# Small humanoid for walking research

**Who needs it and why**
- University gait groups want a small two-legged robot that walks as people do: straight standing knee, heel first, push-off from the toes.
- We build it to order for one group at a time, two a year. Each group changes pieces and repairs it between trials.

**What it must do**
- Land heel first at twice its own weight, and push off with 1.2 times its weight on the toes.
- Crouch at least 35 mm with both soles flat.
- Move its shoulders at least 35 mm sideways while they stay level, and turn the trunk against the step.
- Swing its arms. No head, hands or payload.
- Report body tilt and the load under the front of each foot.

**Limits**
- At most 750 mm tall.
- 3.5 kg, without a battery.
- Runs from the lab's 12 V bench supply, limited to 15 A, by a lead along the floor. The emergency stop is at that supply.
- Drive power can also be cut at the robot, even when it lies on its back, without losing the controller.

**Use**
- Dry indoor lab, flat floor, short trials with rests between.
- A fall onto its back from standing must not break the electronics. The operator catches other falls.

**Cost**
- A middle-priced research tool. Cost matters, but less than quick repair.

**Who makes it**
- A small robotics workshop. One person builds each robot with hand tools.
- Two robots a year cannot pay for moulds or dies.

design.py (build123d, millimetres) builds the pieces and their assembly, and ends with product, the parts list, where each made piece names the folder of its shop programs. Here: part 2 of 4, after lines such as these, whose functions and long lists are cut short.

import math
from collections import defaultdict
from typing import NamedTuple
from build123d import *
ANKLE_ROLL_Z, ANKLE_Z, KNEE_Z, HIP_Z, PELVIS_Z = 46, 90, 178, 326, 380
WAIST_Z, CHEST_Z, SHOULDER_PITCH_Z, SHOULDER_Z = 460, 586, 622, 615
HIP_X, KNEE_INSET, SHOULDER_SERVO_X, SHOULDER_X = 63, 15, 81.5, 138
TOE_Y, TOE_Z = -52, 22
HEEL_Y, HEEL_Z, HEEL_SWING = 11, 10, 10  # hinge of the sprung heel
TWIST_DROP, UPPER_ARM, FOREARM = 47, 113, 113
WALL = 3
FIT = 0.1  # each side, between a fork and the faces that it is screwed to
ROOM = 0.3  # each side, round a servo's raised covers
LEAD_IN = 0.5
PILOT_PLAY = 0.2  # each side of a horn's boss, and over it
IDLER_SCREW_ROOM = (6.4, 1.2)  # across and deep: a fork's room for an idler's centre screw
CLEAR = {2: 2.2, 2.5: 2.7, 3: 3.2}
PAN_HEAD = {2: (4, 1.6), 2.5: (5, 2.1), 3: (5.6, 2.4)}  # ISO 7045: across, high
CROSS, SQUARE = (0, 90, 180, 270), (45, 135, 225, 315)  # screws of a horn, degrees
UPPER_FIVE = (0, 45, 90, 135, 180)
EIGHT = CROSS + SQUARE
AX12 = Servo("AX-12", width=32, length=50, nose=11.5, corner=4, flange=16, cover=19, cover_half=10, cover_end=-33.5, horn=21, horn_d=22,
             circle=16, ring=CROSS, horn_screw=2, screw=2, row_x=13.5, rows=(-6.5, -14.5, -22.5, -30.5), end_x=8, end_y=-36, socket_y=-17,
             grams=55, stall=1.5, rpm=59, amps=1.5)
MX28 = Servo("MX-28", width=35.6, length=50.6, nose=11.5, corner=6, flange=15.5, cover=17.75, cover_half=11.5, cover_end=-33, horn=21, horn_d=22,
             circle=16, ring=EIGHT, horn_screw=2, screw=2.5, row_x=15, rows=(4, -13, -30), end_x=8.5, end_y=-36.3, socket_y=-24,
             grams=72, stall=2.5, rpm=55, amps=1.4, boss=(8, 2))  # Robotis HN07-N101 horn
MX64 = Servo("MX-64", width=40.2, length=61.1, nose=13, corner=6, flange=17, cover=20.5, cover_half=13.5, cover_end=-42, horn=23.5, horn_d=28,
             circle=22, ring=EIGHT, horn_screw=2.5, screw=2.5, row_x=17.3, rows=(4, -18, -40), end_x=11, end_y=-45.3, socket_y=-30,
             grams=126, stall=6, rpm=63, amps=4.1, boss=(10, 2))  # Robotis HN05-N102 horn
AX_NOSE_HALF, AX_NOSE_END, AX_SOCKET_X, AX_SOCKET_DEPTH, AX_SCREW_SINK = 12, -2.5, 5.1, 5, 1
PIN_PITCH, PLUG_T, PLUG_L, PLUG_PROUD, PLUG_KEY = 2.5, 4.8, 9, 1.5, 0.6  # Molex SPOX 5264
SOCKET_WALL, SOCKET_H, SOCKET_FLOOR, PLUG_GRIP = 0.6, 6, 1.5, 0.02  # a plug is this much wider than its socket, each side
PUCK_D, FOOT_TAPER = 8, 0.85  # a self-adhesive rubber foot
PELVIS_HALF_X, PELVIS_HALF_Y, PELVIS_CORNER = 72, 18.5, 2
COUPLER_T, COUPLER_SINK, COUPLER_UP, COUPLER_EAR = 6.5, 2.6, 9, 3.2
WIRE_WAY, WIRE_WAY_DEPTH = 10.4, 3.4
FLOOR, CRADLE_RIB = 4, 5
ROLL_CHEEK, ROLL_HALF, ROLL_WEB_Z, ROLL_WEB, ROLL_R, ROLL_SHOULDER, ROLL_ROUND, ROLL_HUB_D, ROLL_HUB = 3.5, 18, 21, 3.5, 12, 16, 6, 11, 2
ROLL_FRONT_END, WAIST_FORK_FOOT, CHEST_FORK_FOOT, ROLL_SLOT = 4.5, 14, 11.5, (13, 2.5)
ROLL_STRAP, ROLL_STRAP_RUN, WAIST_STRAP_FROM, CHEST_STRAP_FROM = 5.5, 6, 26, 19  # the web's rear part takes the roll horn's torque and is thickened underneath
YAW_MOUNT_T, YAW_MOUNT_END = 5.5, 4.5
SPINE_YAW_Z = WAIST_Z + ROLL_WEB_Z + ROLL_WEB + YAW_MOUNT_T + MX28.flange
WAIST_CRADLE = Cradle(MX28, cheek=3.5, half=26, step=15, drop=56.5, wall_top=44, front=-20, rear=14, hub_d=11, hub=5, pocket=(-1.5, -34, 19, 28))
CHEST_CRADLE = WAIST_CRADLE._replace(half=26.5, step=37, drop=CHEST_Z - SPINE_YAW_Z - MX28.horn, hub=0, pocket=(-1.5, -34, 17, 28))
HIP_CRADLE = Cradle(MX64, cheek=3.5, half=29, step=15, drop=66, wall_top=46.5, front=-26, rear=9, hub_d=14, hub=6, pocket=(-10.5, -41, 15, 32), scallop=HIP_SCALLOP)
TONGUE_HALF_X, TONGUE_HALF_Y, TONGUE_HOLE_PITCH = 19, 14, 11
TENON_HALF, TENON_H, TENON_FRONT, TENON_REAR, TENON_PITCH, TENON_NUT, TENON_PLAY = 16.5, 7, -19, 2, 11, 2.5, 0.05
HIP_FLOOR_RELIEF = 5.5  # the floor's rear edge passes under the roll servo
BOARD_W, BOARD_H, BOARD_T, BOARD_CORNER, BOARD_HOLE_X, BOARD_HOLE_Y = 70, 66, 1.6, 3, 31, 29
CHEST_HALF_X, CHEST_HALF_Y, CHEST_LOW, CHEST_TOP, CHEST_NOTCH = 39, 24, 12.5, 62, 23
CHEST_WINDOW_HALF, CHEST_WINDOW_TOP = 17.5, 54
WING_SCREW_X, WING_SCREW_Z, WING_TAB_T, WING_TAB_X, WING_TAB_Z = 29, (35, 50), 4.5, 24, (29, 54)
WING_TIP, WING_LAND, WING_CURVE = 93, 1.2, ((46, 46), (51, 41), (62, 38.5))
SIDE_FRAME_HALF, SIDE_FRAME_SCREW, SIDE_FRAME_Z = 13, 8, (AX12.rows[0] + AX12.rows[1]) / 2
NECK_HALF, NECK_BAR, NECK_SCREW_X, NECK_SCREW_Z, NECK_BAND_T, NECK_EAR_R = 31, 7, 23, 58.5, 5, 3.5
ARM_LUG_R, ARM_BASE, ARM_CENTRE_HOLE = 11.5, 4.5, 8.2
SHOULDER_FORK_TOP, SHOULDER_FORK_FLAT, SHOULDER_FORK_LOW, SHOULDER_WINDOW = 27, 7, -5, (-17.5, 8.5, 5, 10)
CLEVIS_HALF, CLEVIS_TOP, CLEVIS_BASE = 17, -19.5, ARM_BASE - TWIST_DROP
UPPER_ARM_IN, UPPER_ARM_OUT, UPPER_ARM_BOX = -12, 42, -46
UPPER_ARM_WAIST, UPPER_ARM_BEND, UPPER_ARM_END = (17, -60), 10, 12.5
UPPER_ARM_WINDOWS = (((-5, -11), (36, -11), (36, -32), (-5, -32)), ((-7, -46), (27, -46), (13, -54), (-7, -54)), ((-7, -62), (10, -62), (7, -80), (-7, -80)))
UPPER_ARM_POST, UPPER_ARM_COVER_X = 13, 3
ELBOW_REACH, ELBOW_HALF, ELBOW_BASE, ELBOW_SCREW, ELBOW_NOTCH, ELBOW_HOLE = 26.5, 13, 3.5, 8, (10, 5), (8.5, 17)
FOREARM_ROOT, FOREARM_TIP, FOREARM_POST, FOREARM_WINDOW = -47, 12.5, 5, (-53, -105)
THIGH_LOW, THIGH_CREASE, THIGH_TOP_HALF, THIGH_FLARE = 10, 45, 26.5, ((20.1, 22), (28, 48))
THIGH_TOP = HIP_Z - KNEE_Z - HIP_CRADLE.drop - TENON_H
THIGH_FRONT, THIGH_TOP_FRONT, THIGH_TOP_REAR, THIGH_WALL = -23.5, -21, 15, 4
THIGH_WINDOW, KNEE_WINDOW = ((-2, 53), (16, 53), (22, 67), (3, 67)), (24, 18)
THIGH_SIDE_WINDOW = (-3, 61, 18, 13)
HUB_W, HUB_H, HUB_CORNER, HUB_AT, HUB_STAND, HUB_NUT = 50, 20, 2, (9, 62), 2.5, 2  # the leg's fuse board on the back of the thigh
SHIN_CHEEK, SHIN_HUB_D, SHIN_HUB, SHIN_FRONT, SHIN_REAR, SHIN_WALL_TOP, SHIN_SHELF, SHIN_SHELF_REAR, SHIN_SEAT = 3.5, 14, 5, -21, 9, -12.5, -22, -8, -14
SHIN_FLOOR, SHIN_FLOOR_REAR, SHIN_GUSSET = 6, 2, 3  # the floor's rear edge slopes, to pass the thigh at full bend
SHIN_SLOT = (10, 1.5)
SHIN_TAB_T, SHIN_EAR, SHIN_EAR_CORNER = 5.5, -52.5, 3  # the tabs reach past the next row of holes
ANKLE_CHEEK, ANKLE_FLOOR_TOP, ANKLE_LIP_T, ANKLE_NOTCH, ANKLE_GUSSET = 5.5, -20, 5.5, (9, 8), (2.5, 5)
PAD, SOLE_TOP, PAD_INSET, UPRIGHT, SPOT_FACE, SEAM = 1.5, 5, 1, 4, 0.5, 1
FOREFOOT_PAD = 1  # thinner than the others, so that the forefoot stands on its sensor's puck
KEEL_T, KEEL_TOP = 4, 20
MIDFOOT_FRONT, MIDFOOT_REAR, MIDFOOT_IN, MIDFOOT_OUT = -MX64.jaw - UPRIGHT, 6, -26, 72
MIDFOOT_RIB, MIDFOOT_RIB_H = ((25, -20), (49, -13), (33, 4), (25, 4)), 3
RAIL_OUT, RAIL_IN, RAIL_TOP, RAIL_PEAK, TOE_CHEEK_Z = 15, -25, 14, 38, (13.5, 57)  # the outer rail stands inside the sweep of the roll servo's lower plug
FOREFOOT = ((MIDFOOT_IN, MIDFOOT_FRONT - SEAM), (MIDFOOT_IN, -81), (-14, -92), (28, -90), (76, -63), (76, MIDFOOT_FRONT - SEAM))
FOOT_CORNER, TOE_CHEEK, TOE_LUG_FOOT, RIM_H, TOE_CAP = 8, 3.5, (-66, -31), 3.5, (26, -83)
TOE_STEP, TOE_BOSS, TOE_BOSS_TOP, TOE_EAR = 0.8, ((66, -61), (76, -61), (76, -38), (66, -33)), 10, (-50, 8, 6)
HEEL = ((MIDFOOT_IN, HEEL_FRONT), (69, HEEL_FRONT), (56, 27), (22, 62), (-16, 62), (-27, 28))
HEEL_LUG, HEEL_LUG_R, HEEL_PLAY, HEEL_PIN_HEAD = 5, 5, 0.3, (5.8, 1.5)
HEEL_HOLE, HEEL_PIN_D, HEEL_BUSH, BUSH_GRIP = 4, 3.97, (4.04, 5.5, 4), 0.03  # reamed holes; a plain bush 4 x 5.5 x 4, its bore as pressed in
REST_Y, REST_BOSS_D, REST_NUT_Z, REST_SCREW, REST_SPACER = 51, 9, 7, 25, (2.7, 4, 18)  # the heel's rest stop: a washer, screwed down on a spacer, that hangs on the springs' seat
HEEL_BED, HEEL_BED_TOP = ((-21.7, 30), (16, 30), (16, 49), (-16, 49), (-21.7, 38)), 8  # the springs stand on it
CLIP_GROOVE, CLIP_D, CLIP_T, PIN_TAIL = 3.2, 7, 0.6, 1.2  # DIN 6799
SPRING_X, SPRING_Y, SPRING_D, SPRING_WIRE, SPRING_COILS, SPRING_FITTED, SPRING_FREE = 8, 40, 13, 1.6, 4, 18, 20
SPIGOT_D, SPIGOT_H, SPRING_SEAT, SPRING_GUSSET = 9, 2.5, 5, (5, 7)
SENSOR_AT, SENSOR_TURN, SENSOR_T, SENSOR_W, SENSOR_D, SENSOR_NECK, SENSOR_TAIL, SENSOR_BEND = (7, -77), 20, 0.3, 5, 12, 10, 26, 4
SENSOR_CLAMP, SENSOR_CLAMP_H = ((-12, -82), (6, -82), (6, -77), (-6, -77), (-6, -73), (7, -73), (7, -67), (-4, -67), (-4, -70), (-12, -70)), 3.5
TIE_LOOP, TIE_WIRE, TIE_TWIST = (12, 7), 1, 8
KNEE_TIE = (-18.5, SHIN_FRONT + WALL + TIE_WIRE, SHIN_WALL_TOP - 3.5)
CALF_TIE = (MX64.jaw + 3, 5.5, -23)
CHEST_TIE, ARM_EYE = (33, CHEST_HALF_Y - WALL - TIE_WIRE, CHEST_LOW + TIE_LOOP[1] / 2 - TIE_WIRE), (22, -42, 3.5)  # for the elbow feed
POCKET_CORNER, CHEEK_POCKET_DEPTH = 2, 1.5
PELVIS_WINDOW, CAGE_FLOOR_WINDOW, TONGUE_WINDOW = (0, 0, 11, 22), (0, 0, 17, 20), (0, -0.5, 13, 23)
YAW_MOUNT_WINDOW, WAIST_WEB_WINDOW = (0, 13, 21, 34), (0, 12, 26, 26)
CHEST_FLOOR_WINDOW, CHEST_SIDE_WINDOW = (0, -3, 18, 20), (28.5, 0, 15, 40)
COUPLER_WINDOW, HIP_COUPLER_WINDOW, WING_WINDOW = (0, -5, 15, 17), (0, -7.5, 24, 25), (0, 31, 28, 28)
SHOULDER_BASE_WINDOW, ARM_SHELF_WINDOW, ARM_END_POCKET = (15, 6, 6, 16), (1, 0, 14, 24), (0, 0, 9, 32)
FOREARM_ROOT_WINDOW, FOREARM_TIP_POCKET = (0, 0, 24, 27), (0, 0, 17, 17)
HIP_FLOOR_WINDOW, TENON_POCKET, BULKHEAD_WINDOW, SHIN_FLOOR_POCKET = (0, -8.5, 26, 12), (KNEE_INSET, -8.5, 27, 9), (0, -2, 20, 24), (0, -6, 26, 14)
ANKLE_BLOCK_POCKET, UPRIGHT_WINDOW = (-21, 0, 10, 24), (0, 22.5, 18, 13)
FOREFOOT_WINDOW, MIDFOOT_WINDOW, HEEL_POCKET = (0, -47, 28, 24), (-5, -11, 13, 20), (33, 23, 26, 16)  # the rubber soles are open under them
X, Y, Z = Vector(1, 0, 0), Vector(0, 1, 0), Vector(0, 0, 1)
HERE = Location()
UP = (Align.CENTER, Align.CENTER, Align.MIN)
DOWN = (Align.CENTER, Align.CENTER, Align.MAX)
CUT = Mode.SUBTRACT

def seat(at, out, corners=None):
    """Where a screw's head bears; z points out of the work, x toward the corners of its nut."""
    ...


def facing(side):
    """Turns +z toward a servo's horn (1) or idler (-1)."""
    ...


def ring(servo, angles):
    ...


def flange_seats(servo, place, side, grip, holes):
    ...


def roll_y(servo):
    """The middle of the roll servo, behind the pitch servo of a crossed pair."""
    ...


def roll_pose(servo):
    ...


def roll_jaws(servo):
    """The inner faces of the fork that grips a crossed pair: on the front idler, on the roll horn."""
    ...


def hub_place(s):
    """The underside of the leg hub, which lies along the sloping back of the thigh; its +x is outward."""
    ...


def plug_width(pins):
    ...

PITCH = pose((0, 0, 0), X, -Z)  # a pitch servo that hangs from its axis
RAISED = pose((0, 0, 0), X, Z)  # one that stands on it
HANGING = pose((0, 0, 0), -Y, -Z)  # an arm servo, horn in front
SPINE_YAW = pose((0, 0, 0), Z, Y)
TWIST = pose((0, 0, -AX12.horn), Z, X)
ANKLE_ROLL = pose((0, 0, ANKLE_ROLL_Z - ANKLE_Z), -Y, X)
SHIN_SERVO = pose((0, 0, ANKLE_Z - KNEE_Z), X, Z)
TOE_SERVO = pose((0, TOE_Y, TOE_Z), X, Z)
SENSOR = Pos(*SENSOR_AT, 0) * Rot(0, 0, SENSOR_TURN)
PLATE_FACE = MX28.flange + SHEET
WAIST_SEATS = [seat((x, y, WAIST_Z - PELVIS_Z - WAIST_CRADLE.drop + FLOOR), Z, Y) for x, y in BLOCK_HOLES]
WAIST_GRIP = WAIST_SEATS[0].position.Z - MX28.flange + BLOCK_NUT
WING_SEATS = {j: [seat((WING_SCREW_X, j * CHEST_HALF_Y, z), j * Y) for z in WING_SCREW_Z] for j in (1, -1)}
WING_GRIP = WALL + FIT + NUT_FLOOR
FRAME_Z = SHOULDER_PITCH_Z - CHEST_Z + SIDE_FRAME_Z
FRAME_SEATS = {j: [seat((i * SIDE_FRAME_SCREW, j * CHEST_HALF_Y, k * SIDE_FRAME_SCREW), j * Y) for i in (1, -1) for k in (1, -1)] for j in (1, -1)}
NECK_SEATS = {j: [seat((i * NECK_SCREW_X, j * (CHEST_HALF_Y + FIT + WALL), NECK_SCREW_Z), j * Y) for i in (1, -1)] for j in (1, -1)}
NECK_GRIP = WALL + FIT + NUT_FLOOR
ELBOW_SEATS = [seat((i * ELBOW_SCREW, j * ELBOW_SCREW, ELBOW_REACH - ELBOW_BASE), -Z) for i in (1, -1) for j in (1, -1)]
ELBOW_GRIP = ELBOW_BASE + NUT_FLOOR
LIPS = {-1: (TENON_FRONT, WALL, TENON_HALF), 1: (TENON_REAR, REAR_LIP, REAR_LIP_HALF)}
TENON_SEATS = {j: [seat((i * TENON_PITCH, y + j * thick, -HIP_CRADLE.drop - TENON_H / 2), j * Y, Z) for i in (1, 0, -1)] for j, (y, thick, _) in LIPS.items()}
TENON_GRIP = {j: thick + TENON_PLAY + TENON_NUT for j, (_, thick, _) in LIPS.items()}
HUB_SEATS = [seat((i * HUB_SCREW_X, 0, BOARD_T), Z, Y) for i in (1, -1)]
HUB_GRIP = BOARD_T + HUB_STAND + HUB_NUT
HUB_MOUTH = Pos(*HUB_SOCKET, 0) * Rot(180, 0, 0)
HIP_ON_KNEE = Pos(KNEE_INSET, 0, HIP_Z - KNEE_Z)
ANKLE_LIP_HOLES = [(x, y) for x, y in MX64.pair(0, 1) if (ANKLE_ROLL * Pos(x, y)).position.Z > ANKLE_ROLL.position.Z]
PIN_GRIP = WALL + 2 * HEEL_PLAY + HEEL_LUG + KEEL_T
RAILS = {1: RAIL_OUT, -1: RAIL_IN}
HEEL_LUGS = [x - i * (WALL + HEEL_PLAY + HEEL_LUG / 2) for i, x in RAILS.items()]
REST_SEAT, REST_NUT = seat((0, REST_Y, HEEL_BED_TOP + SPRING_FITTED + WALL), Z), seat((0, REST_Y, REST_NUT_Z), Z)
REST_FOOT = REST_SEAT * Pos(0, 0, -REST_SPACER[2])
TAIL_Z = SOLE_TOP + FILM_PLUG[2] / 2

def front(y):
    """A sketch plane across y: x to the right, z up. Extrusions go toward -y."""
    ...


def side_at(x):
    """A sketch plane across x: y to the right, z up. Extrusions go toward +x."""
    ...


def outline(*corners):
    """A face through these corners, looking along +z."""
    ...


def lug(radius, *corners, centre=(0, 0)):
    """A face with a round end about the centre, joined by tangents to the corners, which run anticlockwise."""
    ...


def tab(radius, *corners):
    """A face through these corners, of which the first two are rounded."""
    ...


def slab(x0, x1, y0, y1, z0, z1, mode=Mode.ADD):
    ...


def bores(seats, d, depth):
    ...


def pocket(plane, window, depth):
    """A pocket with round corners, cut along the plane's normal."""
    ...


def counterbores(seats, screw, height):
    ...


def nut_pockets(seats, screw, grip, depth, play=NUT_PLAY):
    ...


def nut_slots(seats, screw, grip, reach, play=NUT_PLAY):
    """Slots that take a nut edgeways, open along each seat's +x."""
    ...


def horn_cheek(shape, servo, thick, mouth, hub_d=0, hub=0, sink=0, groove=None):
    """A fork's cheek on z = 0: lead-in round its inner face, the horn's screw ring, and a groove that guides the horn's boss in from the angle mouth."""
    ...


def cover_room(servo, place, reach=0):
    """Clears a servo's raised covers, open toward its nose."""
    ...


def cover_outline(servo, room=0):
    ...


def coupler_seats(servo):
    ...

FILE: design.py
def coupler(servo):
    """Holds the roll servo behind the pitch servo, their axes crossing at the origin."""
    near, half = servo.width / 2 + FIT, servo.grip + WALL
    with BuildPart() as block:
        slab(-half, half, near, near + COUPLER_T, COUPLER_UP, -servo.tail - 2 * FIT)
        for s in (1, -1):
            for top, low in ((COUPLER_UP, servo.rows[1] + 1.5 * COUPLER_EAR), (servo.rows[2] + COUPLER_EAR, servo.rows[2] - 1.5 * COUPLER_EAR)):
                slab(s * servo.grip, s * half, servo.cover_half + ROOM, near, top, low)
        chamfer([e for e in block.edges().filter_by(Axis.Z).group_by(Axis.Y)[0] if abs(e.center().X) < half - FIT], LEAD_IN)
        cover_room(servo, roll_pose(servo))
        slab(-servo.flange, servo.flange, near, near + WIRE_WAY_DEPTH, servo.socket_y - WIRE_WAY / 2, servo.socket_y + WIRE_WAY / 2, CUT)
        slab(-servo.cover_half - ROOM, servo.cover_half + ROOM, near, near + COUPLER_T, servo.socket_y - WIRE_WAY / 2, servo.socket_y + WIRE_WAY / 2, CUT)
        for s in (1, -1):
            with BuildSketch(Plane.XY.offset(servo.rows[2] + COUPLER_EAR)):  # the lead's way round the corner
                add(outline((s * (servo.flange - 1), near), (s * (servo.flange - 1), near + WIRE_WAY_DEPTH), (s * (servo.width / 2 - ROOM), near + COUPLER_T), (s * half, near + COUPLER_T), (s * half, near)))
            extrude(amount=servo.socket_y + WIRE_WAY / 2 - servo.rows[2] - COUPLER_EAR, mode=CUT)
            bores(flange_seats(servo, PITCH, s, FIT + WALL, [(x, y) for x, y in servo.pair(0, 2) if (PITCH * Pos(x, y)).position.Y > 0]), CLEAR[servo.screw], WALL)
        bores(coupler_seats(servo), CLEAR[servo.screw], COUPLER_T)
        head = PAN_HEAD[servo.screw][0] / 2 + ROOM
        for s in (1, -1):  # the counterbores run out to the edges
            slab(s * servo.row_x, s * half, near, near + COUPLER_SINK, servo.rows[1] - head, servo.rows[1] + head, CUT)
            slab(s * servo.end_x - head, s * servo.end_x + head, near, near + COUPLER_SINK, servo.end_y, -servo.length, CUT)
        counterbores(coupler_seats(servo), servo.screw, COUPLER_SINK)
    return block.part


def make_spine_coupler():
    with BuildPart() as block:
        add(coupler(MX28))
        pocket(front(roll_y(MX28) - MX28.flange), COUPLER_WINDOW, COUPLER_T)
    return block.part


def make_hip_coupler():
    with BuildPart() as block:
        add(coupler(MX64))
        pocket(front(roll_y(MX64) - MX64.flange), HIP_COUPLER_WINDOW, COUPLER_T)
    return block.part


def cradle(c):
    """Two cheeks, a floor and a low front wall; the origin is on the pitch axis."""
    servo, radius = c.servo, c.servo.horn_d / 2 + LEAD_IN
    shape = lug(radius, (c.front, -c.wall_top), (c.front, -c.drop), (c.rear, -c.drop), *(((c.rear, FLOOR - c.drop), *c.scallop) if c.scallop else ((max(c.rear, radius), -c.wall_top),)))
    with BuildPart() as frame:
        add(side_at(servo.jaw) * horn_cheek(shape, servo, c.cheek, 90, c.hub_d, c.hub))
        with BuildSketch(side_at(servo.jaw + c.cheek)):  # a rib round the cheek's lower part
            add(shape)
            offset(amount=-CRADLE_RIB, kind=Kind.INTERSECTION, mode=CUT)
            with Locations((0, -c.step)):
                Rectangle(2 * c.drop, c.drop, align=(Align.CENTER, Align.MIN), mode=CUT)
        extrude(amount=c.half - servo.jaw - c.cheek)
        pocket(side_at(servo.jaw), c.pocket, CHEEK_POCKET_DEPTH)
        slab(0, c.half, c.front, c.rear, -c.drop, FLOOR - c.drop)
        slab(0, c.half, c.front, c.front + WALL, -c.drop, -c.wall_top)
        mirror(about=Plane.YZ)
    return frame.part


def make_waist_cradle():
    c, plate = WAIST_CRADLE, PELVIS_Z + PLATE_FACE - WAIST_Z
    with BuildPart() as frame:
        add(cradle(c))
        slab(-TONGUE_HALF_X, TONGUE_HALF_X, -PELVIS_HALF_Y, TONGUE_HALF_Y, plate, -c.drop)
        pocket(Plane.XY.offset(plate), TONGUE_WINDOW, FLOOR - c.drop - plate)
        bores([Pos(0, 0, PELVIS_Z - WAIST_Z) * s for s in WAIST_SEATS], CLEAR[2.5], WAIST_GRIP)
        bores([seat((k * TONGUE_HOLE_PITCH, -PELVIS_HALF_Y, (plate - c.drop) / 2), -Y) for k in (-1, 0, 1)], CLEAR[2], WALL)
    return frame.part


def make_chest_cradle():
    c = CHEST_CRADLE
    with BuildPart() as frame:
        add(cradle(c))
        bores([seat((x, y, -c.drop), -Z) for x, y in ring(MX28, EIGHT)], CLEAR[2], FLOOR)
        bores([seat((0, 0, -c.drop), -Z)], MX28.boss_room[0], FLOOR)
    return frame.part


def make_hip_cradle():
    c = HIP_CRADLE
    with BuildPart() as frame:
        add(cradle(c))
        with BuildSketch(Plane.YZ):
            Polygon((c.rear, -c.drop), (c.rear, FLOOR - c.drop), (c.rear - HIP_FLOOR_RELIEF, FLOOR - c.drop), align=None)
        extrude(amount=c.servo.jaw, both=True, mode=CUT)
        pocket(Plane.XY.offset(-c.drop), HIP_FLOOR_WINDOW, FLOOR)
        for j, (y, thick, half) in LIPS.items():  # lips over the thigh's tenon
            slab(-half, half, y, y + j * thick, -c.drop, ROOM - c.drop - TENON_H)
            bores(TENON_SEATS[j], CLEAR[2], thick)
        chamfer([e for e in frame.edges().filter_by(Axis.X).group_by(Axis.Z)[0] if TENON_FRONT - FIT < e.center().Y < TENON_REAR + FIT], LEAD_IN)
    return frame.part


def roll_fork(foot, strap_from):
    """The fork on a spine pair's front idler and roll horn; the origin is where the pair's axes cross."""
    near, far = roll_jaws(MX28)
    top = ROLL_WEB_Z + ROLL_WEB
    under = top - ROLL_STRAP
    shape = lug(ROLL_R, (ROLL_HALF, ROLL_SHOULDER), (ROLL_HALF, top), (-ROLL_HALF, top), (-ROLL_HALF, ROLL_SHOULDER))
    short = tab(WALL, (-foot, -ROLL_FRONT_END), (foot, -ROLL_FRONT_END), (ROLL_HALF, ROLL_SHOULDER), (ROLL_HALF, top), (-ROLL_HALF, top), (-ROLL_HALF, ROLL_SHOULDER))
    with BuildPart() as fork:
        add(front(near) * horn_cheek(short, MX28._replace(ring=UPPER_FIVE), ROLL_CHEEK, 270, ROLL_HUB_D, ROLL_HUB, groove=IDLER_SCREW_ROOM))
        slab(-foot, foot, near, near - ROLL_CHEEK - ROLL_HUB, -ROLL_FRONT_END, -ROLL_R, CUT)
        add(Rot(0, 0, 180) * front(-far).location * horn_cheek(shape, MX28, ROLL_CHEEK, 270))
        with BuildSketch(Plane.YZ) as web:
            with Locations(((near + far) / 2, top)):
                Rectangle(far - near + 2 * ROLL_CHEEK, ROLL_WEB + ROLL_ROUND / 2, align=(Align.CENTER, Align.MAX))
            with Locations(((near + far) / 2, ROLL_WEB_Z)):
                RectangleRounded(far - near, 2 * ROLL_ROUND, ROLL_ROUND / 3, align=(Align.CENTER, Align.MAX), mode=CUT)
        extrude(amount=ROLL_HALF, both=True)
        with BuildSketch(Plane.YZ) as strap:
            add(outline((strap_from - ROLL_STRAP_RUN, ROLL_WEB_Z), (strap_from, under), (far, under), (far, ROLL_SHOULDER), (far + ROLL_CHEEK, ROLL_SHOULDER), (far + ROLL_CHEEK, ROLL_WEB_Z)))
            fillet(strap.vertices().sort_by_distance((far, under))[0], ROLL_ROUND / 3)
        extrude(amount=ROLL_HALF, both=True)
        fillet(fork.edges().filter_by(Axis.X).group_by(Axis.Z)[-1], ROLL_ROUND)
        slab(-ROLL_SLOT[0] / 2, ROLL_SLOT[0] / 2, near - ROLL_CHEEK, near - SEAM, ROLL_WEB_Z - ROLL_SLOT[1] / 2, ROLL_WEB_Z + ROLL_SLOT[1] / 2, CUT)
    return fork.part


YAW_HOLES = MX28.pair(0, 2)


def make_waist_fork():
    with BuildPart() as fork:
        add(roll_fork(WAIST_FORK_FOOT, WAIST_STRAP_FROM))
        pocket(Plane.XY.offset(ROLL_WEB_Z + ROLL_WEB), WAIST_WEB_WINDOW, -ROLL_STRAP)
        bores(flange_seats(MX28, Pos(0, 0, SPINE_YAW_Z - WAIST_Z) * SPINE_YAW, -1, YAW_MOUNT_T + ROLL_STRAP, YAW_HOLES), CLEAR[2.5], ROLL_STRAP)
    return fork.part


def make_yaw_mount():
    """Seats the spine yaw servo on the waist fork; the origin is on the yaw axis, at half the servo's height."""
    with BuildPart() as mount:
        with BuildSketch(Plane.XY.offset(-MX28.flange)):
            with Locations((0, -MX28.rows[0] - YAW_MOUNT_END)):
                RectangleRounded(2 * ROLL_HALF, MX28.tail + MX28.rows[0] + YAW_MOUNT_END, WALL / 2, align=(Align.CENTER, Align.MIN))
        extrude(amount=-YAW_MOUNT_T)
        cover_room(MX28, SPINE_YAW)
        pocket(Plane.XY.offset(-MX28.flange), YAW_MOUNT_WINDOW, -YAW_MOUNT_T)
        bores(flange_seats(MX28, SPINE_YAW, -1, YAW_MOUNT_T, YAW_HOLES), CLEAR[2.5], YAW_MOUNT_T)
    return mount.part


# ================================================================ chest yoke
def make_chest_box():
    """The middle of the yoke, open at both sides for the wings; the origin is where the chest axes cross."""
    floor = ROLL_WEB_Z + ROLL_WEB
    with BuildPart() as box:
        with BuildSketch(front(CHEST_HALF_Y), front(WALL - CHEST_HALF_Y)):
            with Locations((0, CHEST_LOW)):
                Rectangle(2 * CHEST_HALF_X, CHEST_TOP - CHEST_LOW, align=(Align.CENTER, Align.MIN))
                Polygon((-CHEST_NOTCH - WALL, 0), (CHEST_NOTCH + WALL, 0), (CHEST_NOTCH, ROLL_WEB_Z - CHEST_LOW), (-CHEST_NOTCH, ROLL_WEB_Z - CHEST_LOW), align=None, mode=CUT)
        extrude(amount=WALL)
        slab(-CHEST_HALF_X, CHEST_HALF_X, -CHEST_HALF_Y, CHEST_HALF_Y, ROLL_WEB_Z, floor)
        for j in (1, -1):
            slab(-NECK_HALF, NECK_HALF, j * CHEST_HALF_Y, j * (CHEST_HALF_Y - NECK_BAND_T), WING_TAB_Z[1] + ROOM, CHEST_TOP)
        slab(-CHEST_WINDOW_HALF, CHEST_WINDOW_HALF, -CHEST_HALF_Y, CHEST_HALF_Y, floor, CHEST_WINDOW_TOP, CUT)
        add(roll_fork(CHEST_FORK_FOOT, CHEST_STRAP_FROM))
        pocket(Plane.XY.offset(floor), CHEST_FLOOR_WINDOW, -ROLL_WEB)
        for j in (1, -1):
            pocket(Plane.XY.offset(floor), (j * CHEST_SIDE_WINDOW[0], *CHEST_SIDE_WINDOW[1:]), -ROLL_WEB)
            bores([turn * s for s in WING_SEATS[j] for turn in (HERE, Rot(0, 0, 180))], CLEAR[2], WALL)
            bores([seat((j * CHEST_TIE[0], CHEST_HALF_Y, CHEST_TIE[2] + TIE_LOOP[1] / 2), Y)], CLEAR[2], WALL)
            bores(NECK_SEATS[j], CLEAR[2], 3 * WALL)
            nut_pockets(NECK_SEATS[j], 2, NECK_GRIP, WALL)
    return box.part


def make_wing():
    """The left wing in the chest's coordinates; turned half round it is the right one."""
    root, top, low = CHEST_HALF_X, FRAME_Z + SIDE_FRAME_HALF, FRAME_Z - SIDE_FRAME_HALF
    steep, middle, end = WING_CURVE
    with BuildPart() as wing:
        with BuildSketch(Plane.XZ):
            with BuildLine():
                Polyline(end, (WING_TIP, top), (WING_TIP, low), (root, low), (root, CHEST_TOP), (root + WING_LAND, CHEST_TOP), steep)
                ThreePointArc(steep, middle, end)
            make_face()
        extrude(amount=CHEST_HALF_Y, both=True)
        with BuildSketch(Plane.XZ):  # the room for the servo and its leads, open below
            servo_back = SHOULDER_SERVO_X - AX12.horn - WALL
            add(outline((root + WALL, low), (WING_TIP, low), (WING_TIP, CHEST_TOP), (servo_back, CHEST_TOP), (servo_back, top - WALL), (middle[0] - WALL / 2, middle[1] - WALL), (root + WALL, steep[1] - WALL / 2)))
        extrude(amount=CHEST_HALF_Y - WALL, both=True, mode=CUT)
        pocket(side_at(root), WING_WINDOW, WALL)
        for j in (1, -1):  # tabs inside the chest box
            inside = CHEST_HALF_Y - WALL - FIT
            slab(WING_TAB_X, root, j * inside, j * (inside - WING_TAB_T), *WING_TAB_Z)
        chamfer(wing.edges().filter_by(Axis.Z).group_by(Axis.X)[0], LEAD_IN)
        for j in (1, -1):
            bores(WING_SEATS[j], CLEAR[2], 3 * WALL)
            nut_pockets(WING_SEATS[j], 2, WING_GRIP, WALL)
            bores([Pos(SHOULDER_SERVO_X, 0, FRAME_Z) * s for s in FRAME_SEATS[j]], CLEAR[2], WALL)
            bores([seat((SHOULDER_SERVO_X + x, j * CHEST_HALF_Y, FRAME_Z + z), j * Y) for x, z in [(0, 0), *ring(AX12, CROSS)]], CLEAR[2], WALL)
    return wing.part


def make_neck_frame():
    """Ties the top edges of the chest box together."""
    inner = CHEST_HALF_Y + FIT
    with BuildPart() as frame:
        with BuildSketch(front(inner + WALL), front(-inner)):
            with Locations((0, CHEST_WINDOW_TOP)):
                Rectangle(2 * NECK_HALF, CHEST_TOP + WALL / 2 - CHEST_WINDOW_TOP, align=(Align.CENTER, Align.MIN))
        extrude(amount=WALL)
        with BuildSketch(Plane.XZ):
            with Locations((NECK_HALF - NECK_EAR_R, CHEST_TOP), (NECK_EAR_R - NECK_HALF, CHEST_TOP)):
                Circle(NECK_EAR_R)
            with Locations((0, CHEST_TOP)):
                Rectangle(2 * NECK_HALF, NECK_BAR, align=(Align.CENTER, Align.MAX), mode=CUT)
        extrude(amount=inner + WALL, both=True)
        bores(NECK_SEATS[1] + NECK_SEATS[-1], CLEAR[2], WALL)
    return frame.part


# ================================================================ arm
SHOULDER_BASE = SHOULDER_SERVO_X + AX12.horn - SHOULDER_X


def make_shoulder_fork():
    """Base on the shoulder pitch horn, cheeks on the roll servo; the origin is on the roll axis, +x outward."""
    base, axis, outer = SHOULDER_BASE, SHOULDER_PITCH_Z - SHOULDER_Z, AX12.jaw + WALL
    top = base + ARM_BASE / 2, SHOULDER_FORK_TOP
    corners = (base + SHOULDER_FORK_FLAT + ARM_BASE / 2, SHOULDER_FORK_TOP), top, (base, axis + AX12.horn_d / 2), (base, SHOULDER_FORK_LOW), (base / 2, SHOULDER_FORK_LOW - 1)
    with BuildPart() as fork:
        add(front(-AX12.jaw) * horn_cheek(lug(ARM_LUG_R, *corners), AX12, WALL, None))
        with BuildSketch(front(0)):
            add(outline(top, corners[2], corners[3], (base + ARM_BASE, SHOULDER_FORK_LOW), (base + ARM_BASE, corners[2][1]), (top[0] + ARM_BASE, top[1])))
        extrude(amount=outer)
        with BuildSketch(front(0)):
            with Locations(SHOULDER_WINDOW[:2]):
                RectangleRounded(*SHOULDER_WINDOW[2:], 1)
        extrude(amount=outer, mode=CUT)
        mirror(about=Plane.XZ)
        for j in (1, -1):
            pocket(side_at(base), (j * SHOULDER_BASE_WINDOW[0], *SHOULDER_BASE_WINDOW[1:]), ARM_BASE)
        bores([seat((base, y, axis + z), -X) for y, z in ring(AX12, CROSS)], CLEAR[2], ARM_BASE)
        bores([seat((base, 0, axis), -X)], ARM_CENTRE_HOLE, ARM_BASE)
    return fork.part


def clevis(low):
    """Two notched cheeks on the flanges of a hanging arm servo, and their base down to low."""
    with BuildPart() as part:
        slab(-CLEVIS_HALF, CLEVIS_HALF, -AX12.grip - WALL, AX12.grip + WALL, low, CLEVIS_TOP)
        slab(-CLEVIS_HALF, CLEVIS_HALF, -AX12.grip, AX12.grip, CLEVIS_BASE, CLEVIS_TOP, CUT)
        chamfer([e for e in part.edges().filter_by(Axis.X).group_by(Axis.Z)[-1] if abs(e.center().Y) < AX12.grip + FIT], LEAD_IN)
        fillet(part.edges().filter_by(Axis.X).group_by(Axis.Z)[1], WALL / 2)
        cover_room(AX12, HANGING)
        for s in (1, -1):
            bores(flange_seats(AX12, HANGING, s, FIT + WALL, AX12.pair(2, 3, "end")), CLEAR[2], WALL)
    return part.part

def make_shoulder_mount():
    """Joins the shoulder roll servo to the twist horn."""
    with BuildPart() as mount:
        add(clevis(-TWIST_DROP))
        bores([seat((x, y, CLEVIS_BASE), Z) for x, y in ring(AX12, CROSS)], CLEAR[2], ARM_BASE)
        bores([seat((0, 0, CLEVIS_BASE), Z)], ARM_CENTRE_HOLE, ARM_BASE)
        with BuildSketch(Plane.YZ):  # an eye for the elbow feed's tie
            add(lug(ARM_EYE[2], (AX12.grip + 1, ARM_EYE[1] + ARM_EYE[2] + 1), (AX12.grip + 1, ARM_EYE[1] - ARM_EYE[2] - 1), centre=ARM_EYE[:2]))
            with Locations(ARM_EYE[:2]):
                Circle(CLEAR[2] / 2, mode=CUT)
        extrude(amount=WALL / 2, both=True)
    return mount.part


TWIST_HOLES = AX12.pair(2, 3)


def make_upper_arm():
    """A box round the twist servo that tapers to a windowed beam; the origin is on the twist horn's face, +x outward."""
    half, end = AX12.grip + WALL, ELBOW_REACH - UPPER_ARM
    top, ledge, inside = -AX12.horn + half, -AX12.horn - half, AX12.width / 2 + 2 * FIT
    with BuildPart() as arm:
        with BuildSketch(Plane.XZ) as profile:
            add(outline((UPPER_ARM_IN, top - WALL / 2), (UPPER_ARM_IN, end), (UPPER_ARM_END, end), UPPER_ARM_WAIST, (UPPER_ARM_OUT, UPPER_ARM_BOX), (UPPER_ARM_OUT, top),
                        (UPPER_ARM_COVER_X, top), (UPPER_ARM_COVER_X, top - WALL / 2)))
            fillet(profile.vertices().sort_by_distance(UPPER_ARM_WAIST)[0], UPPER_ARM_BEND)
        extrude(amount=half, both=True)
        slab(UPPER_ARM_IN, AX12.tail + ROOM, -inside, inside, top - WALL, ledge + WALL, CUT)
        slab(UPPER_ARM_IN, UPPER_ARM_COVER_X, -inside, inside, top - WALL, top, CUT)
        cover_room(AX12, TWIST, reach=WALL)
        bores([HERE], AX12.horn_d + 2 * ROOM, 2 * WALL)
        with BuildSketch(Plane.XZ):
            for window in UPPER_ARM_WINDOWS:
                add(outline(*window))
        extrude(amount=half, both=True, mode=CUT)
        for window in UPPER_ARM_WINDOWS:
            slab(UPPER_ARM_IN, UPPER_ARM_OUT, -UPPER_ARM_POST, UPPER_ARM_POST, window[0][1], window[2][1], CUT)
        shelf = UPPER_ARM_WINDOWS[1][2][1]  # above it the inner side is open, and under the servo's ledge the arm is hollow
        slab(UPPER_ARM_IN, AX12.horn_d / 2, -inside, inside, ledge + WALL, shelf, CUT)
        slab(UPPER_ARM_IN, AX12.tail, -inside, inside, ledge, UPPER_ARM_BOX, CUT)
        slab(UPPER_ARM_IN + WALL, AX12.horn_d / 2, -inside, inside, shelf, UPPER_ARM_WINDOWS[2][0][1] + WALL, CUT)
        slab(AX12.horn_d / 2, -AX12.cover_end, -AX12.cover_half - ROOM, AX12.cover_half + ROOM, ledge, UPPER_ARM_WINDOWS[2][0][1], CUT)  # way for the plugs
        bores(flange_seats(AX12, TWIST, 1, FIT + WALL, AX12.pair(0, 1, 2, 3)) + flange_seats(AX12, TWIST, -1, FIT + WALL, TWIST_HOLES), CLEAR[2], WALL)
        counterbores(flange_seats(AX12, TWIST, -1, FIT + WALL, TWIST_HOLES), 2, AX12.width)
        pocket(Plane.XY.offset(UPPER_ARM_WINDOWS[2][0][1]), ARM_SHELF_WINDOW, WALL)
        pocket(Plane.XY.offset(end), ARM_END_POCKET, UPPER_ARM_WINDOWS[2][2][1] - end - WALL)
        elbow = [Pos(0, 0, -UPPER_ARM) * s for s in ELBOW_SEATS]
        bores(elbow, CLEAR[2], 4 * WALL)
        nut_pockets(elbow, 2, ELBOW_GRIP, 2 * WALL)
    return arm.part


def make_forearm():
    """A tapered cage under the elbow servo; the origin is on the elbow axis."""
    half_x = lambda z: CLEVIS_HALF + (FOREARM_TIP - CLEVIS_HALF) * (z - FOREARM_ROOT) / (-FOREARM - FOREARM_ROOT)
    half_y = lambda z: AX12.grip + WALL + (FOREARM_TIP - AX12.grip - WALL) * (z - FOREARM_ROOT) / (-FOREARM - FOREARM_ROOT)
    with BuildPart() as arm:
        for z in (FOREARM_ROOT, -FOREARM):
            with BuildSketch(Plane.XY.offset(z)):
                Rectangle(2 * half_x(z), 2 * half_y(z))
        loft(ruled=True)
        chamfer(arm.faces().sort_by(Axis.Z)[0].edges(), 2 * LEAD_IN)
        for plane, half in ((Plane.XZ, half_x), (Plane.YZ, half_y)):
            with BuildSketch(plane) as window:
                add(outline(*[(s * (half(z) - FOREARM_POST), z) for s in (1, -1) for z in FOREARM_WINDOW[::s]]))
                fillet(window.vertices(), WALL / 2)
            extrude(amount=AX12.width, both=True, mode=CUT)
        add(clevis(FOREARM_ROOT))
        pocket(Plane.XY.offset(CLEVIS_BASE), FOREARM_ROOT_WINDOW, FOREARM_WINDOW[0] - CLEVIS_BASE)
        pocket(Plane.XY.offset(-FOREARM), FOREARM_TIP_POCKET, FOREARM + FOREARM_WINDOW[1] - WALL)
    return arm.part


# ================================================================ leg
KNEE_HOLES = MX64.pair(1, 2)


def make_left_thigh():
    """A slanted box from the hip cradle to the knee servo; the origin is on the knee axis, +x outward."""
    half, rear, bulkhead = MX64.grip + WALL, MX64.width / 2, MX64.tail + ROOM
    outer, inner = (KNEE_INSET + THIGH_TOP_HALF, THIGH_TOP), (KNEE_INSET - THIGH_TOP_HALF, THIGH_TOP)
    with BuildPart() as thigh:
        with BuildSketch(Plane.XZ):
            with BuildLine():
                Polyline(outer, inner, (-half, THIGH_CREASE), (-half, THIGH_LOW), (half, THIGH_LOW), THIGH_FLARE[0])
                ThreePointArc(*THIGH_FLARE, outer)
            make_face()
        extrude(amount=-THIGH_FRONT, both=True)
        with BuildSketch(Plane.YZ):
            add(outline((THIGH_FRONT, THIGH_LOW), (rear, THIGH_LOW), (rear, bulkhead + WALL), (THIGH_TOP_REAR, THIGH_TOP), (THIGH_TOP_FRONT, THIGH_TOP), (THIGH_FRONT, THIGH_CREASE)))
        extrude(amount=2 * THIGH_TOP_HALF, both=True, mode=Mode.INTERSECT)
        slab(-MX64.grip, MX64.grip, -rear - ROOM, rear, THIGH_LOW, bulkhead, CUT)
        chamfer([e for e in thigh.edges().filter_by(Axis.Y).group_by(Axis.Z)[0] if abs(e.center().X) < half - FIT], LEAD_IN)
        cover_room(MX64, RAISED, reach=THIGH_LOW)
        for z, x0, x1, y0, y1 in ((bulkhead + WALL, THIGH_WALL + 1 - half, THIGH_FLARE[1][0] - WALL, THIGH_FRONT + THIGH_WALL, rear - THIGH_WALL),
                                  (THIGH_TOP - WALL, inner[0] + WALL, outer[0] - 2 * WALL, THIGH_TOP_FRONT + WALL, THIGH_TOP_REAR - WALL)):
            with BuildSketch(Plane.XY.offset(z)):
                add(outline((x0, y0), (x1, y0), (x1, y1), (x0, y1)))
        loft(ruled=True, mode=CUT)
        with BuildSketch(Plane.XZ) as window:
            add(outline(*THIGH_WINDOW))
            fillet(window.vertices(), WALL / 2)
        extrude(amount=-THIGH_FRONT, both=True, mode=CUT)
        with BuildSketch(Plane.XZ):
            with Locations((0, -MX64.socket_y)):
                RectangleRounded(*KNEE_WINDOW, WALL / 2)
        extrude(amount=-THIGH_FRONT, mode=CUT)
        with BuildSketch(Plane.YZ):
            with Locations(THIGH_SIDE_WINDOW[:2]):
                RectangleRounded(*THIGH_SIDE_WINDOW[2:], WALL / 2)
        extrude(amount=2 * THIGH_TOP_HALF, both=True, mode=CUT)
        slab(KNEE_INSET - TENON_HALF, KNEE_INSET + TENON_HALF, TENON_FRONT + TENON_PLAY, TENON_REAR - TENON_PLAY, THIGH_TOP, THIGH_TOP + TENON_H)
        pocket(Plane.XY.offset(THIGH_TOP), TENON_POCKET, TENON_H)
        pocket(Plane.XY.offset(bulkhead), BULKHEAD_WINDOW, WALL)
        for j in (1, -1):
            seats = [HIP_ON_KNEE * s for s in TENON_SEATS[j]]
            bores(seats, CLEAR[2], TENON_GRIP[j] + WALL + LEAD_IN)
            nut_slots(seats, 2, TENON_GRIP[j], TENON_H)
            seats = flange_seats(MX64, RAISED, j, FIT + WALL, KNEE_HOLES)
            bores(seats, CLEAR[2.5], WALL)
        head, row = PAN_HEAD[2.5][0] / 2 + ROOM, -MX64.rows[2]
        slab(half, half + THIGH_LOW, -MX64.row_x - head, rear, row - head, row + head, CUT)  # room for the screw heads in the flare
        counterbores(flange_seats(MX64, RAISED, 1, FIT + WALL, MX64.pair(1)), 2.5, THIGH_LOW)
        seats = [hub_place(1) * s for s in HUB_SEATS]  # for the leg hub
        with Locations(*[s * Pos(0, 0, -BOARD_T) for s in seats]):
            Cylinder(WALL, HUB_STAND + SEAM, align=DOWN)
        bores(seats, CLEAR[2], HUB_GRIP)
        nut_pockets(seats, 2, HUB_GRIP, WALL)
        with Locations(hub_place(1) * HUB_MOUTH):
            Box(plug_width(3) + 2 * (SOCKET_WALL + ROOM), PLUG_T + 2 * (PLUG_KEY + SOCKET_WALL + ROOM), PLUG_L, align=UP, mode=CUT)
    return thigh.part


def make_right_thigh():
    return right_hand(make_left_thigh())


SHIN_HOLES = MX64.pair("end", 2)


def make_shin():
    """A fork on the knee servo. Its floor is seated on the end of the ankle servo, between two thick tabs with four screws each; the origin is on the knee axis."""
    half, servo_end, tab_face = MX64.jaw + SHIN_CHEEK, ANKLE_Z - KNEE_Z + MX64.tail, MX64.grip + SHIN_TAB_T
    low = servo_end + WALL
    shape = lug(MX64.horn_d / 2 + LEAD_IN, (SHIN_FRONT, SHIN_WALL_TOP), (SHIN_FRONT, low), (SHIN_REAR, low))
    slope = lambda y: (y, low - (y - SHIN_REAR) * SHIN_FLOOR / (SHIN_REAR - SHIN_FLOOR_REAR))
    with BuildPart() as shin:
        add(side_at(MX64.jaw) * horn_cheek(shape, MX64, SHIN_CHEEK, 90, SHIN_HUB_D, SHIN_HUB))
        slab(0, half, SHIN_FRONT, SHIN_FRONT + WALL, low, SHIN_WALL_TOP)
        slab(0, half, SHIN_FRONT, SHIN_SHELF_REAR, SHIN_SHELF - WALL, SHIN_SHELF)
        with BuildSketch(Plane.YZ):  # the floor carries the ankle's load from the tabs to the cheeks and the front wall
            add(outline((SHIN_FRONT, low), (SHIN_REAR, low), slope(SHIN_FLOOR_REAR), (SHIN_FRONT, low + SHIN_FLOOR)))
        extrude(amount=half)
        with BuildSketch(side_at(0)) as tabs:
            add(outline((SHIN_FRONT, low), (SHIN_FRONT, SHIN_EAR), (-SHIN_FRONT, SHIN_EAR), slope(-SHIN_FRONT), (SHIN_REAR, low)))
            fillet(tabs.vertices().group_by(Axis.Y)[0], SHIN_EAR_CORNER)
        extrude(amount=half)
        with BuildSketch(Plane.XZ):  # each tab runs out to its cheek in a gusset
            add(outline((half, low), (tab_face, low - SHIN_GUSSET), (tab_face, SHIN_EAR), (half, SHIN_EAR)))
            add(outline((0, servo_end), (MX64.grip, servo_end), (MX64.grip, SHIN_EAR), (0, SHIN_EAR)))
        extrude(amount=half, both=True, mode=CUT)
        slab(0, MX64.grip, SHIN_FRONT, SHIN_SEAT, servo_end, low, CUT)
        extrude(SHIN_SERVO * cover_outline(MX64, ROOM), MX64.cover + ROOM, mode=CUT)
        bores(flange_seats(MX64, SHIN_SERVO, 1, FIT + SHIN_TAB_T, SHIN_HOLES), CLEAR[2.5], SHIN_TAB_T)
        bores([seat((half, *CALF_TIE[1:]), X)], CLEAR[2], SHIN_CHEEK)
        slab(0, SHIN_SLOT[0] / 2, SHIN_FRONT, SHIN_FRONT + SEAM, SHIN_SHELF - WALL / 2 - SHIN_SLOT[1] / 2, SHIN_SHELF - WALL / 2 + SHIN_SLOT[1] / 2, CUT)
        mirror(about=Plane.YZ)
        pocket(Plane.XY.offset(servo_end), SHIN_FLOOR_POCKET, SHIN_FLOOR)
        bores([seat((KNEE_TIE[0] + s * TIE_LOOP[1] / 2, SHIN_FRONT, KNEE_TIE[2]), -Y) for s in (1, -1)], CLEAR[2], WALL)
    return shin.part


def make_ankle_cradle():
    """A fork on the ankle pitch servo. Its floor is seated on the roll servo between two lips; the origin is on the pitch axis, +x outward."""
    half_x, half_y, roll_z = MX64.jaw + ANKLE_CHEEK, MX64.grip + ANKLE_LIP_T, ANKLE_ROLL_Z - ANKLE_Z
    under, low = roll_z + MX64.width / 2, roll_z + MX64.cover_half + FIT
    shape = lug(MX64.horn_d / 2 + LEAD_IN, (-half_y, ANKLE_FLOOR_TOP), (-half_y, under), (half_y, under), (half_y, ANKLE_FLOOR_TOP))
    plug = -MX64.socket_y - plug_width(3) / 2 - ROOM
    with BuildPart() as frame:
        add(side_at(MX64.jaw) * horn_cheek(shape, MX64, ANKLE_CHEEK, 90))
        slab(0, half_x, -half_y, half_y, low, ANKLE_FLOOR_TOP)
        with BuildSketch(Plane.XZ):
            add(outline((MX64.jaw - ANKLE_GUSSET[0], ANKLE_FLOOR_TOP), (MX64.jaw, ANKLE_FLOOR_TOP), (MX64.jaw, ANKLE_FLOOR_TOP + ANKLE_GUSSET[1])))
        extrude(amount=MX64.flange, both=True)
        mirror(about=Plane.YZ)
        extrude(ANKLE_ROLL * case_outline(MX64), MX64.grip, both=True, mode=CUT)  # the floor stays deep round the servo's nose, under the driven cheek
        for j in (1, -1):
            bores([ANKLE_ROLL * Pos(0, 0, j * half_y) * facing(j)], MX64.horn_d + 2 * ROOM, half_y - MX64.cover)
            bores(flange_seats(MX64, ANKLE_ROLL, j, FIT + ANKLE_LIP_T, ANKLE_LIP_HOLES), CLEAR[2.5], ANKLE_LIP_T)
        slab(plug, half_x, -half_y, half_y, under, under + 2 * PLUG_PROUD, CUT)  # over the roll servo's upper plug and its wires
        pocket(Plane.XY.offset(low), ANKLE_BLOCK_POCKET, under - low)
        slab(-ANKLE_NOTCH[0], ANKLE_NOTCH[0], -ANKLE_NOTCH[1], ANKLE_NOTCH[1], low, ANKLE_FLOOR_TOP, CUT)
    return frame.part


# ================================================================ foot
MIDFOOT = ((MIDFOOT_IN, MIDFOOT_FRONT), (MIDFOOT_OUT, MIDFOOT_FRONT), (MIDFOOT_OUT, MIDFOOT_REAR), (MIDFOOT_IN, MIDFOOT_REAR))
SPRINGS = [(s * SPRING_X, SPRING_Y) for s in (1, -1)]
TOE_HOLES = [(x, y) for x, y in MX28.pair(0, 1, 2) if (TOE_SERVO * Pos(x, y)).position.Y > TOE_Y]


def sole(corners):
    """A sole's outline, its free corners rounded."""
    with BuildSketch() as shape:
        add(outline(*corners))
        free = [v for v in shape.vertices() if not MIDFOOT_FRONT - 2 * SEAM < v.Y < MIDFOOT_REAR + SEAM]
        if free:
            fillet(free, FOOT_CORNER)
    return shape.sketch


def heel_top(y):
    """The height of the heel's top face at the end of its swing."""
    swing = math.radians(HEEL_SWING)
    return HEEL_Z - (HEEL_Z - SOLE_TOP) / math.cos(swing) + (y - HEEL_Y) * math.tan(swing)


def make_left_midfoot():
    """The sole under the ankle, with uprights on the roll servo and cheeks for the toe servo. Each lug of the heel turns between a rail and a keel."""
    back, half, spring_top, clear = MX64.jaw + UPRIGHT, MX28.grip + WALL, HEEL_BED_TOP + SPRING_FITTED, HEEL_Y + HEEL_LUG_R
    front_shape = outline((-half, PAD - ANKLE_ROLL_Z), (half, PAD - ANKLE_ROLL_Z), (half, WALL), (-half, WALL))
    rear_shape = lug(MX64.horn_d / 2, *[(-x, z - ANKLE_ROLL_Z) for x, z in ((RAIL_OUT, RAIL_TOP), (RAIL_OUT, heel_top(back)), (RAIL_IN, heel_top(back)), (RAIL_IN, RAIL_TOP))])
    underside = (MIDFOOT_FRONT, SOLE_TOP), (MIDFOOT_REAR - SEAM, SOLE_TOP), (MIDFOOT_REAR - SEAM, heel_top(clear)), (clear, heel_top(clear)), (back, heel_top(back))
    with BuildPart() as foot:
        extrude(Pos(0, 0, PAD) * sole(MIDFOOT), SOLE_TOP - PAD)
        add(Pos(0, 0, ANKLE_ROLL_Z) * front(-MX64.jaw).location * horn_cheek(front_shape, MX64, UPRIGHT, 90, sink=SPOT_FACE))
        add(Pos(0, 0, ANKLE_ROLL_Z) * Rot(0, 0, 180) * front(-MX64.jaw).location * horn_cheek(rear_shape, MX64, UPRIGHT, 90, sink=SPOT_FACE))
        slab(RAIL_IN, 0, MX64.jaw + LEAD_IN, back, RAIL_TOP, ANKLE_ROLL_Z - MX64.horn_d / 2)
        slab(RAIL_IN, -RAIL_IN, MIDFOOT_FRONT, -MX64.jaw, PAD, RAIL_TOP)
        pocket(front(-MX64.jaw), UPRIGHT_WINDOW, UPRIGHT)
        pocket(Plane.XY.offset(PAD), MIDFOOT_WINDOW, SOLE_TOP - PAD)
        for (s, x), peak, lug_x in zip(RAILS.items(), (RAIL_TOP, RAIL_PEAK), HEEL_LUGS):
            with BuildSketch(side_at(x)):
                add(outline(*underside, (back, peak), (MX64.jaw - UPRIGHT, peak), (0, RAIL_TOP), (MIDFOOT_FRONT, RAIL_TOP)))
            extrude(amount=-s * WALL)
            with BuildSketch(side_at(x - s * PIN_GRIP)):  # a keel from upright to upright carries the heel's load
                add(outline(*underside, (back, KEEL_TOP), (MIDFOOT_FRONT + SEAM, KEEL_TOP), (MIDFOOT_FRONT, RAIL_TOP)))
            extrude(amount=s * KEEL_T)
            slab(lug_x - HEEL_LUG / 2 - HEEL_PLAY, lug_x + HEEL_LUG / 2 + HEEL_PLAY, HEEL_Y, back, SOLE_TOP, heel_top(back) + HEEL_BED_TOP - SOLE_TOP + SEAM, CUT)
            bores([seat((x, HEEL_Y, HEEL_Z), s * X)], HEEL_HOLE, PIN_GRIP)
            slab(s * MX28.grip, s * half, TOE_Y + MX28.cover_half + ROOM, MIDFOOT_FRONT + WALL, *TOE_CHEEK_Z)
            bores(flange_seats(MX28, TOE_SERVO, s, FIT + WALL, TOE_HOLES), CLEAR[2.5], WALL)
        with BuildSketch(Plane.XY.offset(SOLE_TOP)) as rib:
            add(outline((RAIL_OUT - WALL, MIDFOOT_RIB[0][1]), *MIDFOOT_RIB, (RAIL_OUT - WALL, MIDFOOT_RIB[-1][1])))
            with BuildSketch(mode=Mode.PRIVATE) as hollow:
                add(outline(*MIDFOOT_RIB))
                offset(amount=-WALL, kind=Kind.INTERSECTION)
            add(hollow.sketch, mode=CUT)
        extrude(amount=MIDFOOT_RIB_H)
        with BuildSketch(Plane.YZ):  # seat of the heel springs
            end = SPRING_Y + SPRING_D / 2 + LEAD_IN
            add(outline((back, spring_top - SPRING_GUSSET[1]), (back + SPRING_GUSSET[0], spring_top), (end, spring_top), (end, spring_top + WALL), (back, spring_top + SPRING_SEAT)))
        extrude(amount=SPRING_X + SPRING_D / 2, both=True)
        with BuildSketch(Plane.XY.offset(spring_top)):  # the tongue that the rest stop hangs on; its slot lets the spacer swing with the heel
            add(lug(REST_BOSS_D / 2, (-SPRING_X, end), (SPRING_X, end), centre=(0, REST_Y)))
        extrude(amount=WALL)
        with BuildSketch(Plane.XY.offset(spring_top)):
            with Locations((0, REST_Y - WALL / 2)):
                SlotCenterToCenter(WALL, REST_SPACER[1] + 2 * PILOT_PLAY, rotation=90)
        extrude(amount=SPRING_SEAT, mode=CUT)
        with Locations(*[(x, y, spring_top) for x, y in SPRINGS]):
            Cone(SPIGOT_D / 2 - LEAD_IN, SPIGOT_D / 2, SPIGOT_H, align=DOWN)
    return foot.part


def make_left_heel():
    with BuildPart() as heel:
        extrude(Pos(0, 0, PAD) * sole(HEEL), SOLE_TOP - PAD)
        pocket(Plane.XY.offset(PAD), HEEL_POCKET, CHEEK_POCKET_DEPTH)
        extrude(Pos(0, 0, SOLE_TOP) * outline(*HEEL_BED), HEEL_BED_TOP - SOLE_TOP)
        for x in HEEL_LUGS:  # hinge lugs, ribbed to the springs' bed
            with BuildSketch(side_at(x)):
                add(lug(HEEL_LUG_R, (MIDFOOT_REAR + SEAM, SOLE_TOP), (HEEL_BED[0][1], SOLE_TOP), (HEEL_BED[0][1], HEEL_BED_TOP), (MX64.jaw - SEAM, HEEL_BED_TOP), centre=(HEEL_Y, HEEL_Z)))
                with Locations((HEEL_Y, HEEL_Z)):
                    Circle(HEEL_BUSH[1] / 2, mode=CUT)
            extrude(amount=HEEL_LUG / 2, both=True)
        with BuildSketch(Plane.XY.offset(SOLE_TOP)):  # the rest stop's boss, with its nut underneath
            with Locations((0, REST_Y)):
                Circle(REST_BOSS_D / 2)
        extrude(amount=REST_FOOT.position.Z - SOLE_TOP)
        bores([REST_SEAT], CLEAR[2.5], REST_SCREW)
        nut_pockets([REST_NUT], 2.5, 0, REST_NUT_Z)
        with Locations(*[(x, y, HEEL_BED_TOP) for x, y in SPRINGS]):
            Cone(SPIGOT_D / 2, SPIGOT_D / 2 - LEAD_IN, SPIGOT_H, align=UP)
    return heel.part


def make_left_forefoot():
    shape = lug(MX28.horn_d / 2 + LEAD_IN, (TOE_LUG_FOOT[0] - TOE_Y, PAD - TOE_Z), (TOE_LUG_FOOT[1] - TOE_Y, PAD - TOE_Z))
    cheek = Pos(0, TOE_Y, TOE_Z) * side_at(MX28.jaw).location * horn_cheek(shape, MX28, TOE_CHEEK, 90)
    plate = sole(FOREFOOT)
    with BuildPart() as foot:
        extrude(Pos(0, 0, PAD) * plate, SOLE_TOP - PAD)
        with BuildSketch(Plane.XY.offset(SOLE_TOP)):  # rim, and the thick toe cap
            add(plate)
            offset(amount=-WALL, mode=CUT)
            with Locations(TOE_CAP):
                Rectangle(MIDFOOT_OUT, MIDFOOT_OUT, align=(Align.MAX, Align.MAX))
            with Locations((FOREFOOT[-1][0] - WALL, TOE_LUG_FOOT[0] + WALL)):
                Rectangle(2 * MIDFOOT_OUT, MIDFOOT_OUT, align=(Align.MAX, Align.MIN), mode=CUT)
            add(plate, mode=Mode.INTERSECT)
        extrude(amount=RIM_H)
        slab(MX28.jaw, TOE_CAP[0], TOE_CAP[1], TOE_LUG_FOOT[1], SOLE_TOP, SOLE_TOP + TOE_STEP)
        extrude(Pos(0, 0, SOLE_TOP) * (outline(*TOE_BOSS) & plate), TOE_BOSS_TOP - SOLE_TOP, dir=Z)
        with BuildSketch(side_at(FOREFOOT[-1][0])):  # the ear on the outer edge
            add(lug(TOE_EAR[2], (TOE_EAR[0] - FOOT_CORNER, SOLE_TOP), (TOE_EAR[0] + FOOT_CORNER, SOLE_TOP), centre=TOE_EAR[:2]))
        extrude(amount=-WALL)
        bores([seat((FOREFOOT[-1][0], *TOE_EAR[:2]), X)], CLEAR[2], 4 * WALL)
        pocket(Plane.XY.offset(PAD), FOREFOOT_WINDOW, SOLE_TOP - PAD)
        add(cheek)
        mirror(cheek, about=Plane.YZ)
        with BuildSketch(Plane(SENSOR * Pos(0, 0, PAD))):  # the force sensor's bed
            add(sensor_head(ROOM))
        extrude(amount=SENSOR_T, mode=CUT)
        with Locations(SENSOR * Pos(0, 0, PAD)):
            Box(2 * SENSOR_BEND, SENSOR_W + 2 * ROOM, SOLE_TOP - PAD, align=UP, mode=CUT)
    return foot.part


def make_left_sensor_guard():
    """Covers the slot where the force sensor's tail comes up."""
    with BuildPart() as guard:
        extrude(Pos(0, 0, SOLE_TOP) * outline(*SENSOR_CLAMP), SENSOR_CLAMP_H)
        with Locations(SENSOR * Pos(-SEAM, 0, SOLE_TOP)):
            Box(SENSOR_TAIL, SENSOR_W + 2 * ROOM, TAIL_Z - SOLE_TOP + LEAD_IN, align=(Align.MIN, Align.CENTER, Align.MIN), mode=CUT)
    return guard.part


def right_hand(left):
    with BuildPart() as right:
        add(mirror(left, about=Plane.YZ, mode=Mode.PRIVATE))
    return right.part


def make_right_midfoot():
    return right_hand(make_left_midfoot())


def make_right_heel():
    return right_hand(make_left_heel())


def make_right_forefoot():
    return right_hand(make_left_forefoot())


def make_right_sensor_guard():
    return right_hand(make_left_sensor_guard())


def pad(shape, window, thick=PAD):
    """A rubber sole; turned over it fits the right foot."""
    with BuildPart() as rubber:
        with BuildSketch():
            add(shape)
            offset(amount=-PAD_INSET, kind=Kind.INTERSECTION)
        extrude(amount=thick)
        pocket(Plane.XY, window, thick)
    return rubber.part


def make_forefoot_pad():
    """The sensor's puck stands out through its hole, and meets the floor first."""
    with BuildPart() as rubber:
        add(pad(sole(FOREFOOT), FOREFOOT_WINDOW, FOREFOOT_PAD))
        bores([SENSOR * Pos(-SENSOR_NECK, 0, FOREFOOT_PAD)], PUCK_D + 2 * ROOM, FOREFOOT_PAD)
    return rubber.part


def make_midfoot_pad():
    return pad(sole(MIDFOOT), MIDFOOT_WINDOW)


def make_heel_pad():
    return pad(sole([(x, max(y, HEEL_Y)) for x, y in HEEL[:1]] + [(HEEL[1][0] - WALL, HEEL_Y), *HEEL[2:]]), HEEL_POCKET)


def make_heel_pin():
    """A headed pin with a groove for an E-clip (DIN 6799); the head bears at z = 0."""
    head_d, head = HEEL_PIN_HEAD
    r, groove, end = HEEL_PIN_D / 2, CLIP_T + FIT, PIN_GRIP + CLIP_T + FIT + PIN_TAIL
    with BuildPart() as pin:
        with BuildSketch(Plane.XZ):
            add(outline((0, head), (head_d / 2, head), (head_d / 2, 0), (r, 0), (r, -PIN_GRIP), (CLIP_GROOVE / 2, -PIN_GRIP), (CLIP_GROOVE / 2, -PIN_GRIP - groove),
                        (r, -PIN_GRIP - groove), (r, ROOM - end), (r - ROOM, -end), (0, -end)))
        revolve(axis=Axis.Z)
    return pin.part


def make_heel_spring():
    with BuildPart() as spring:
        with BuildSketch():
            Circle(SPRING_D / 2)
            Circle(SPRING_D / 2 - SPRING_WIRE, mode=CUT)
        extrude(amount=SPRING_FITTED)
    return spring.part


# ================================================================ bought units
def case_outline(servo, inset=0):
    w, nose, tail, c = servo.width / 2 - inset, servo.nose - inset, inset - servo.tail, servo.corner
    near = [(w, nose - c), (w - c, nose)]
    if servo is AX12:
        near = [(w, AX_NOSE_END), (AX_NOSE_HALF - inset, AX_NOSE_END + 1), (AX_NOSE_HALF - inset, nose - c), (AX_NOSE_HALF - inset - c, nose)]
    right = [(w - c, tail), (w, tail + c), *near]
    return outline(*right, *[(-x, y) for x, y in right[::-1]])
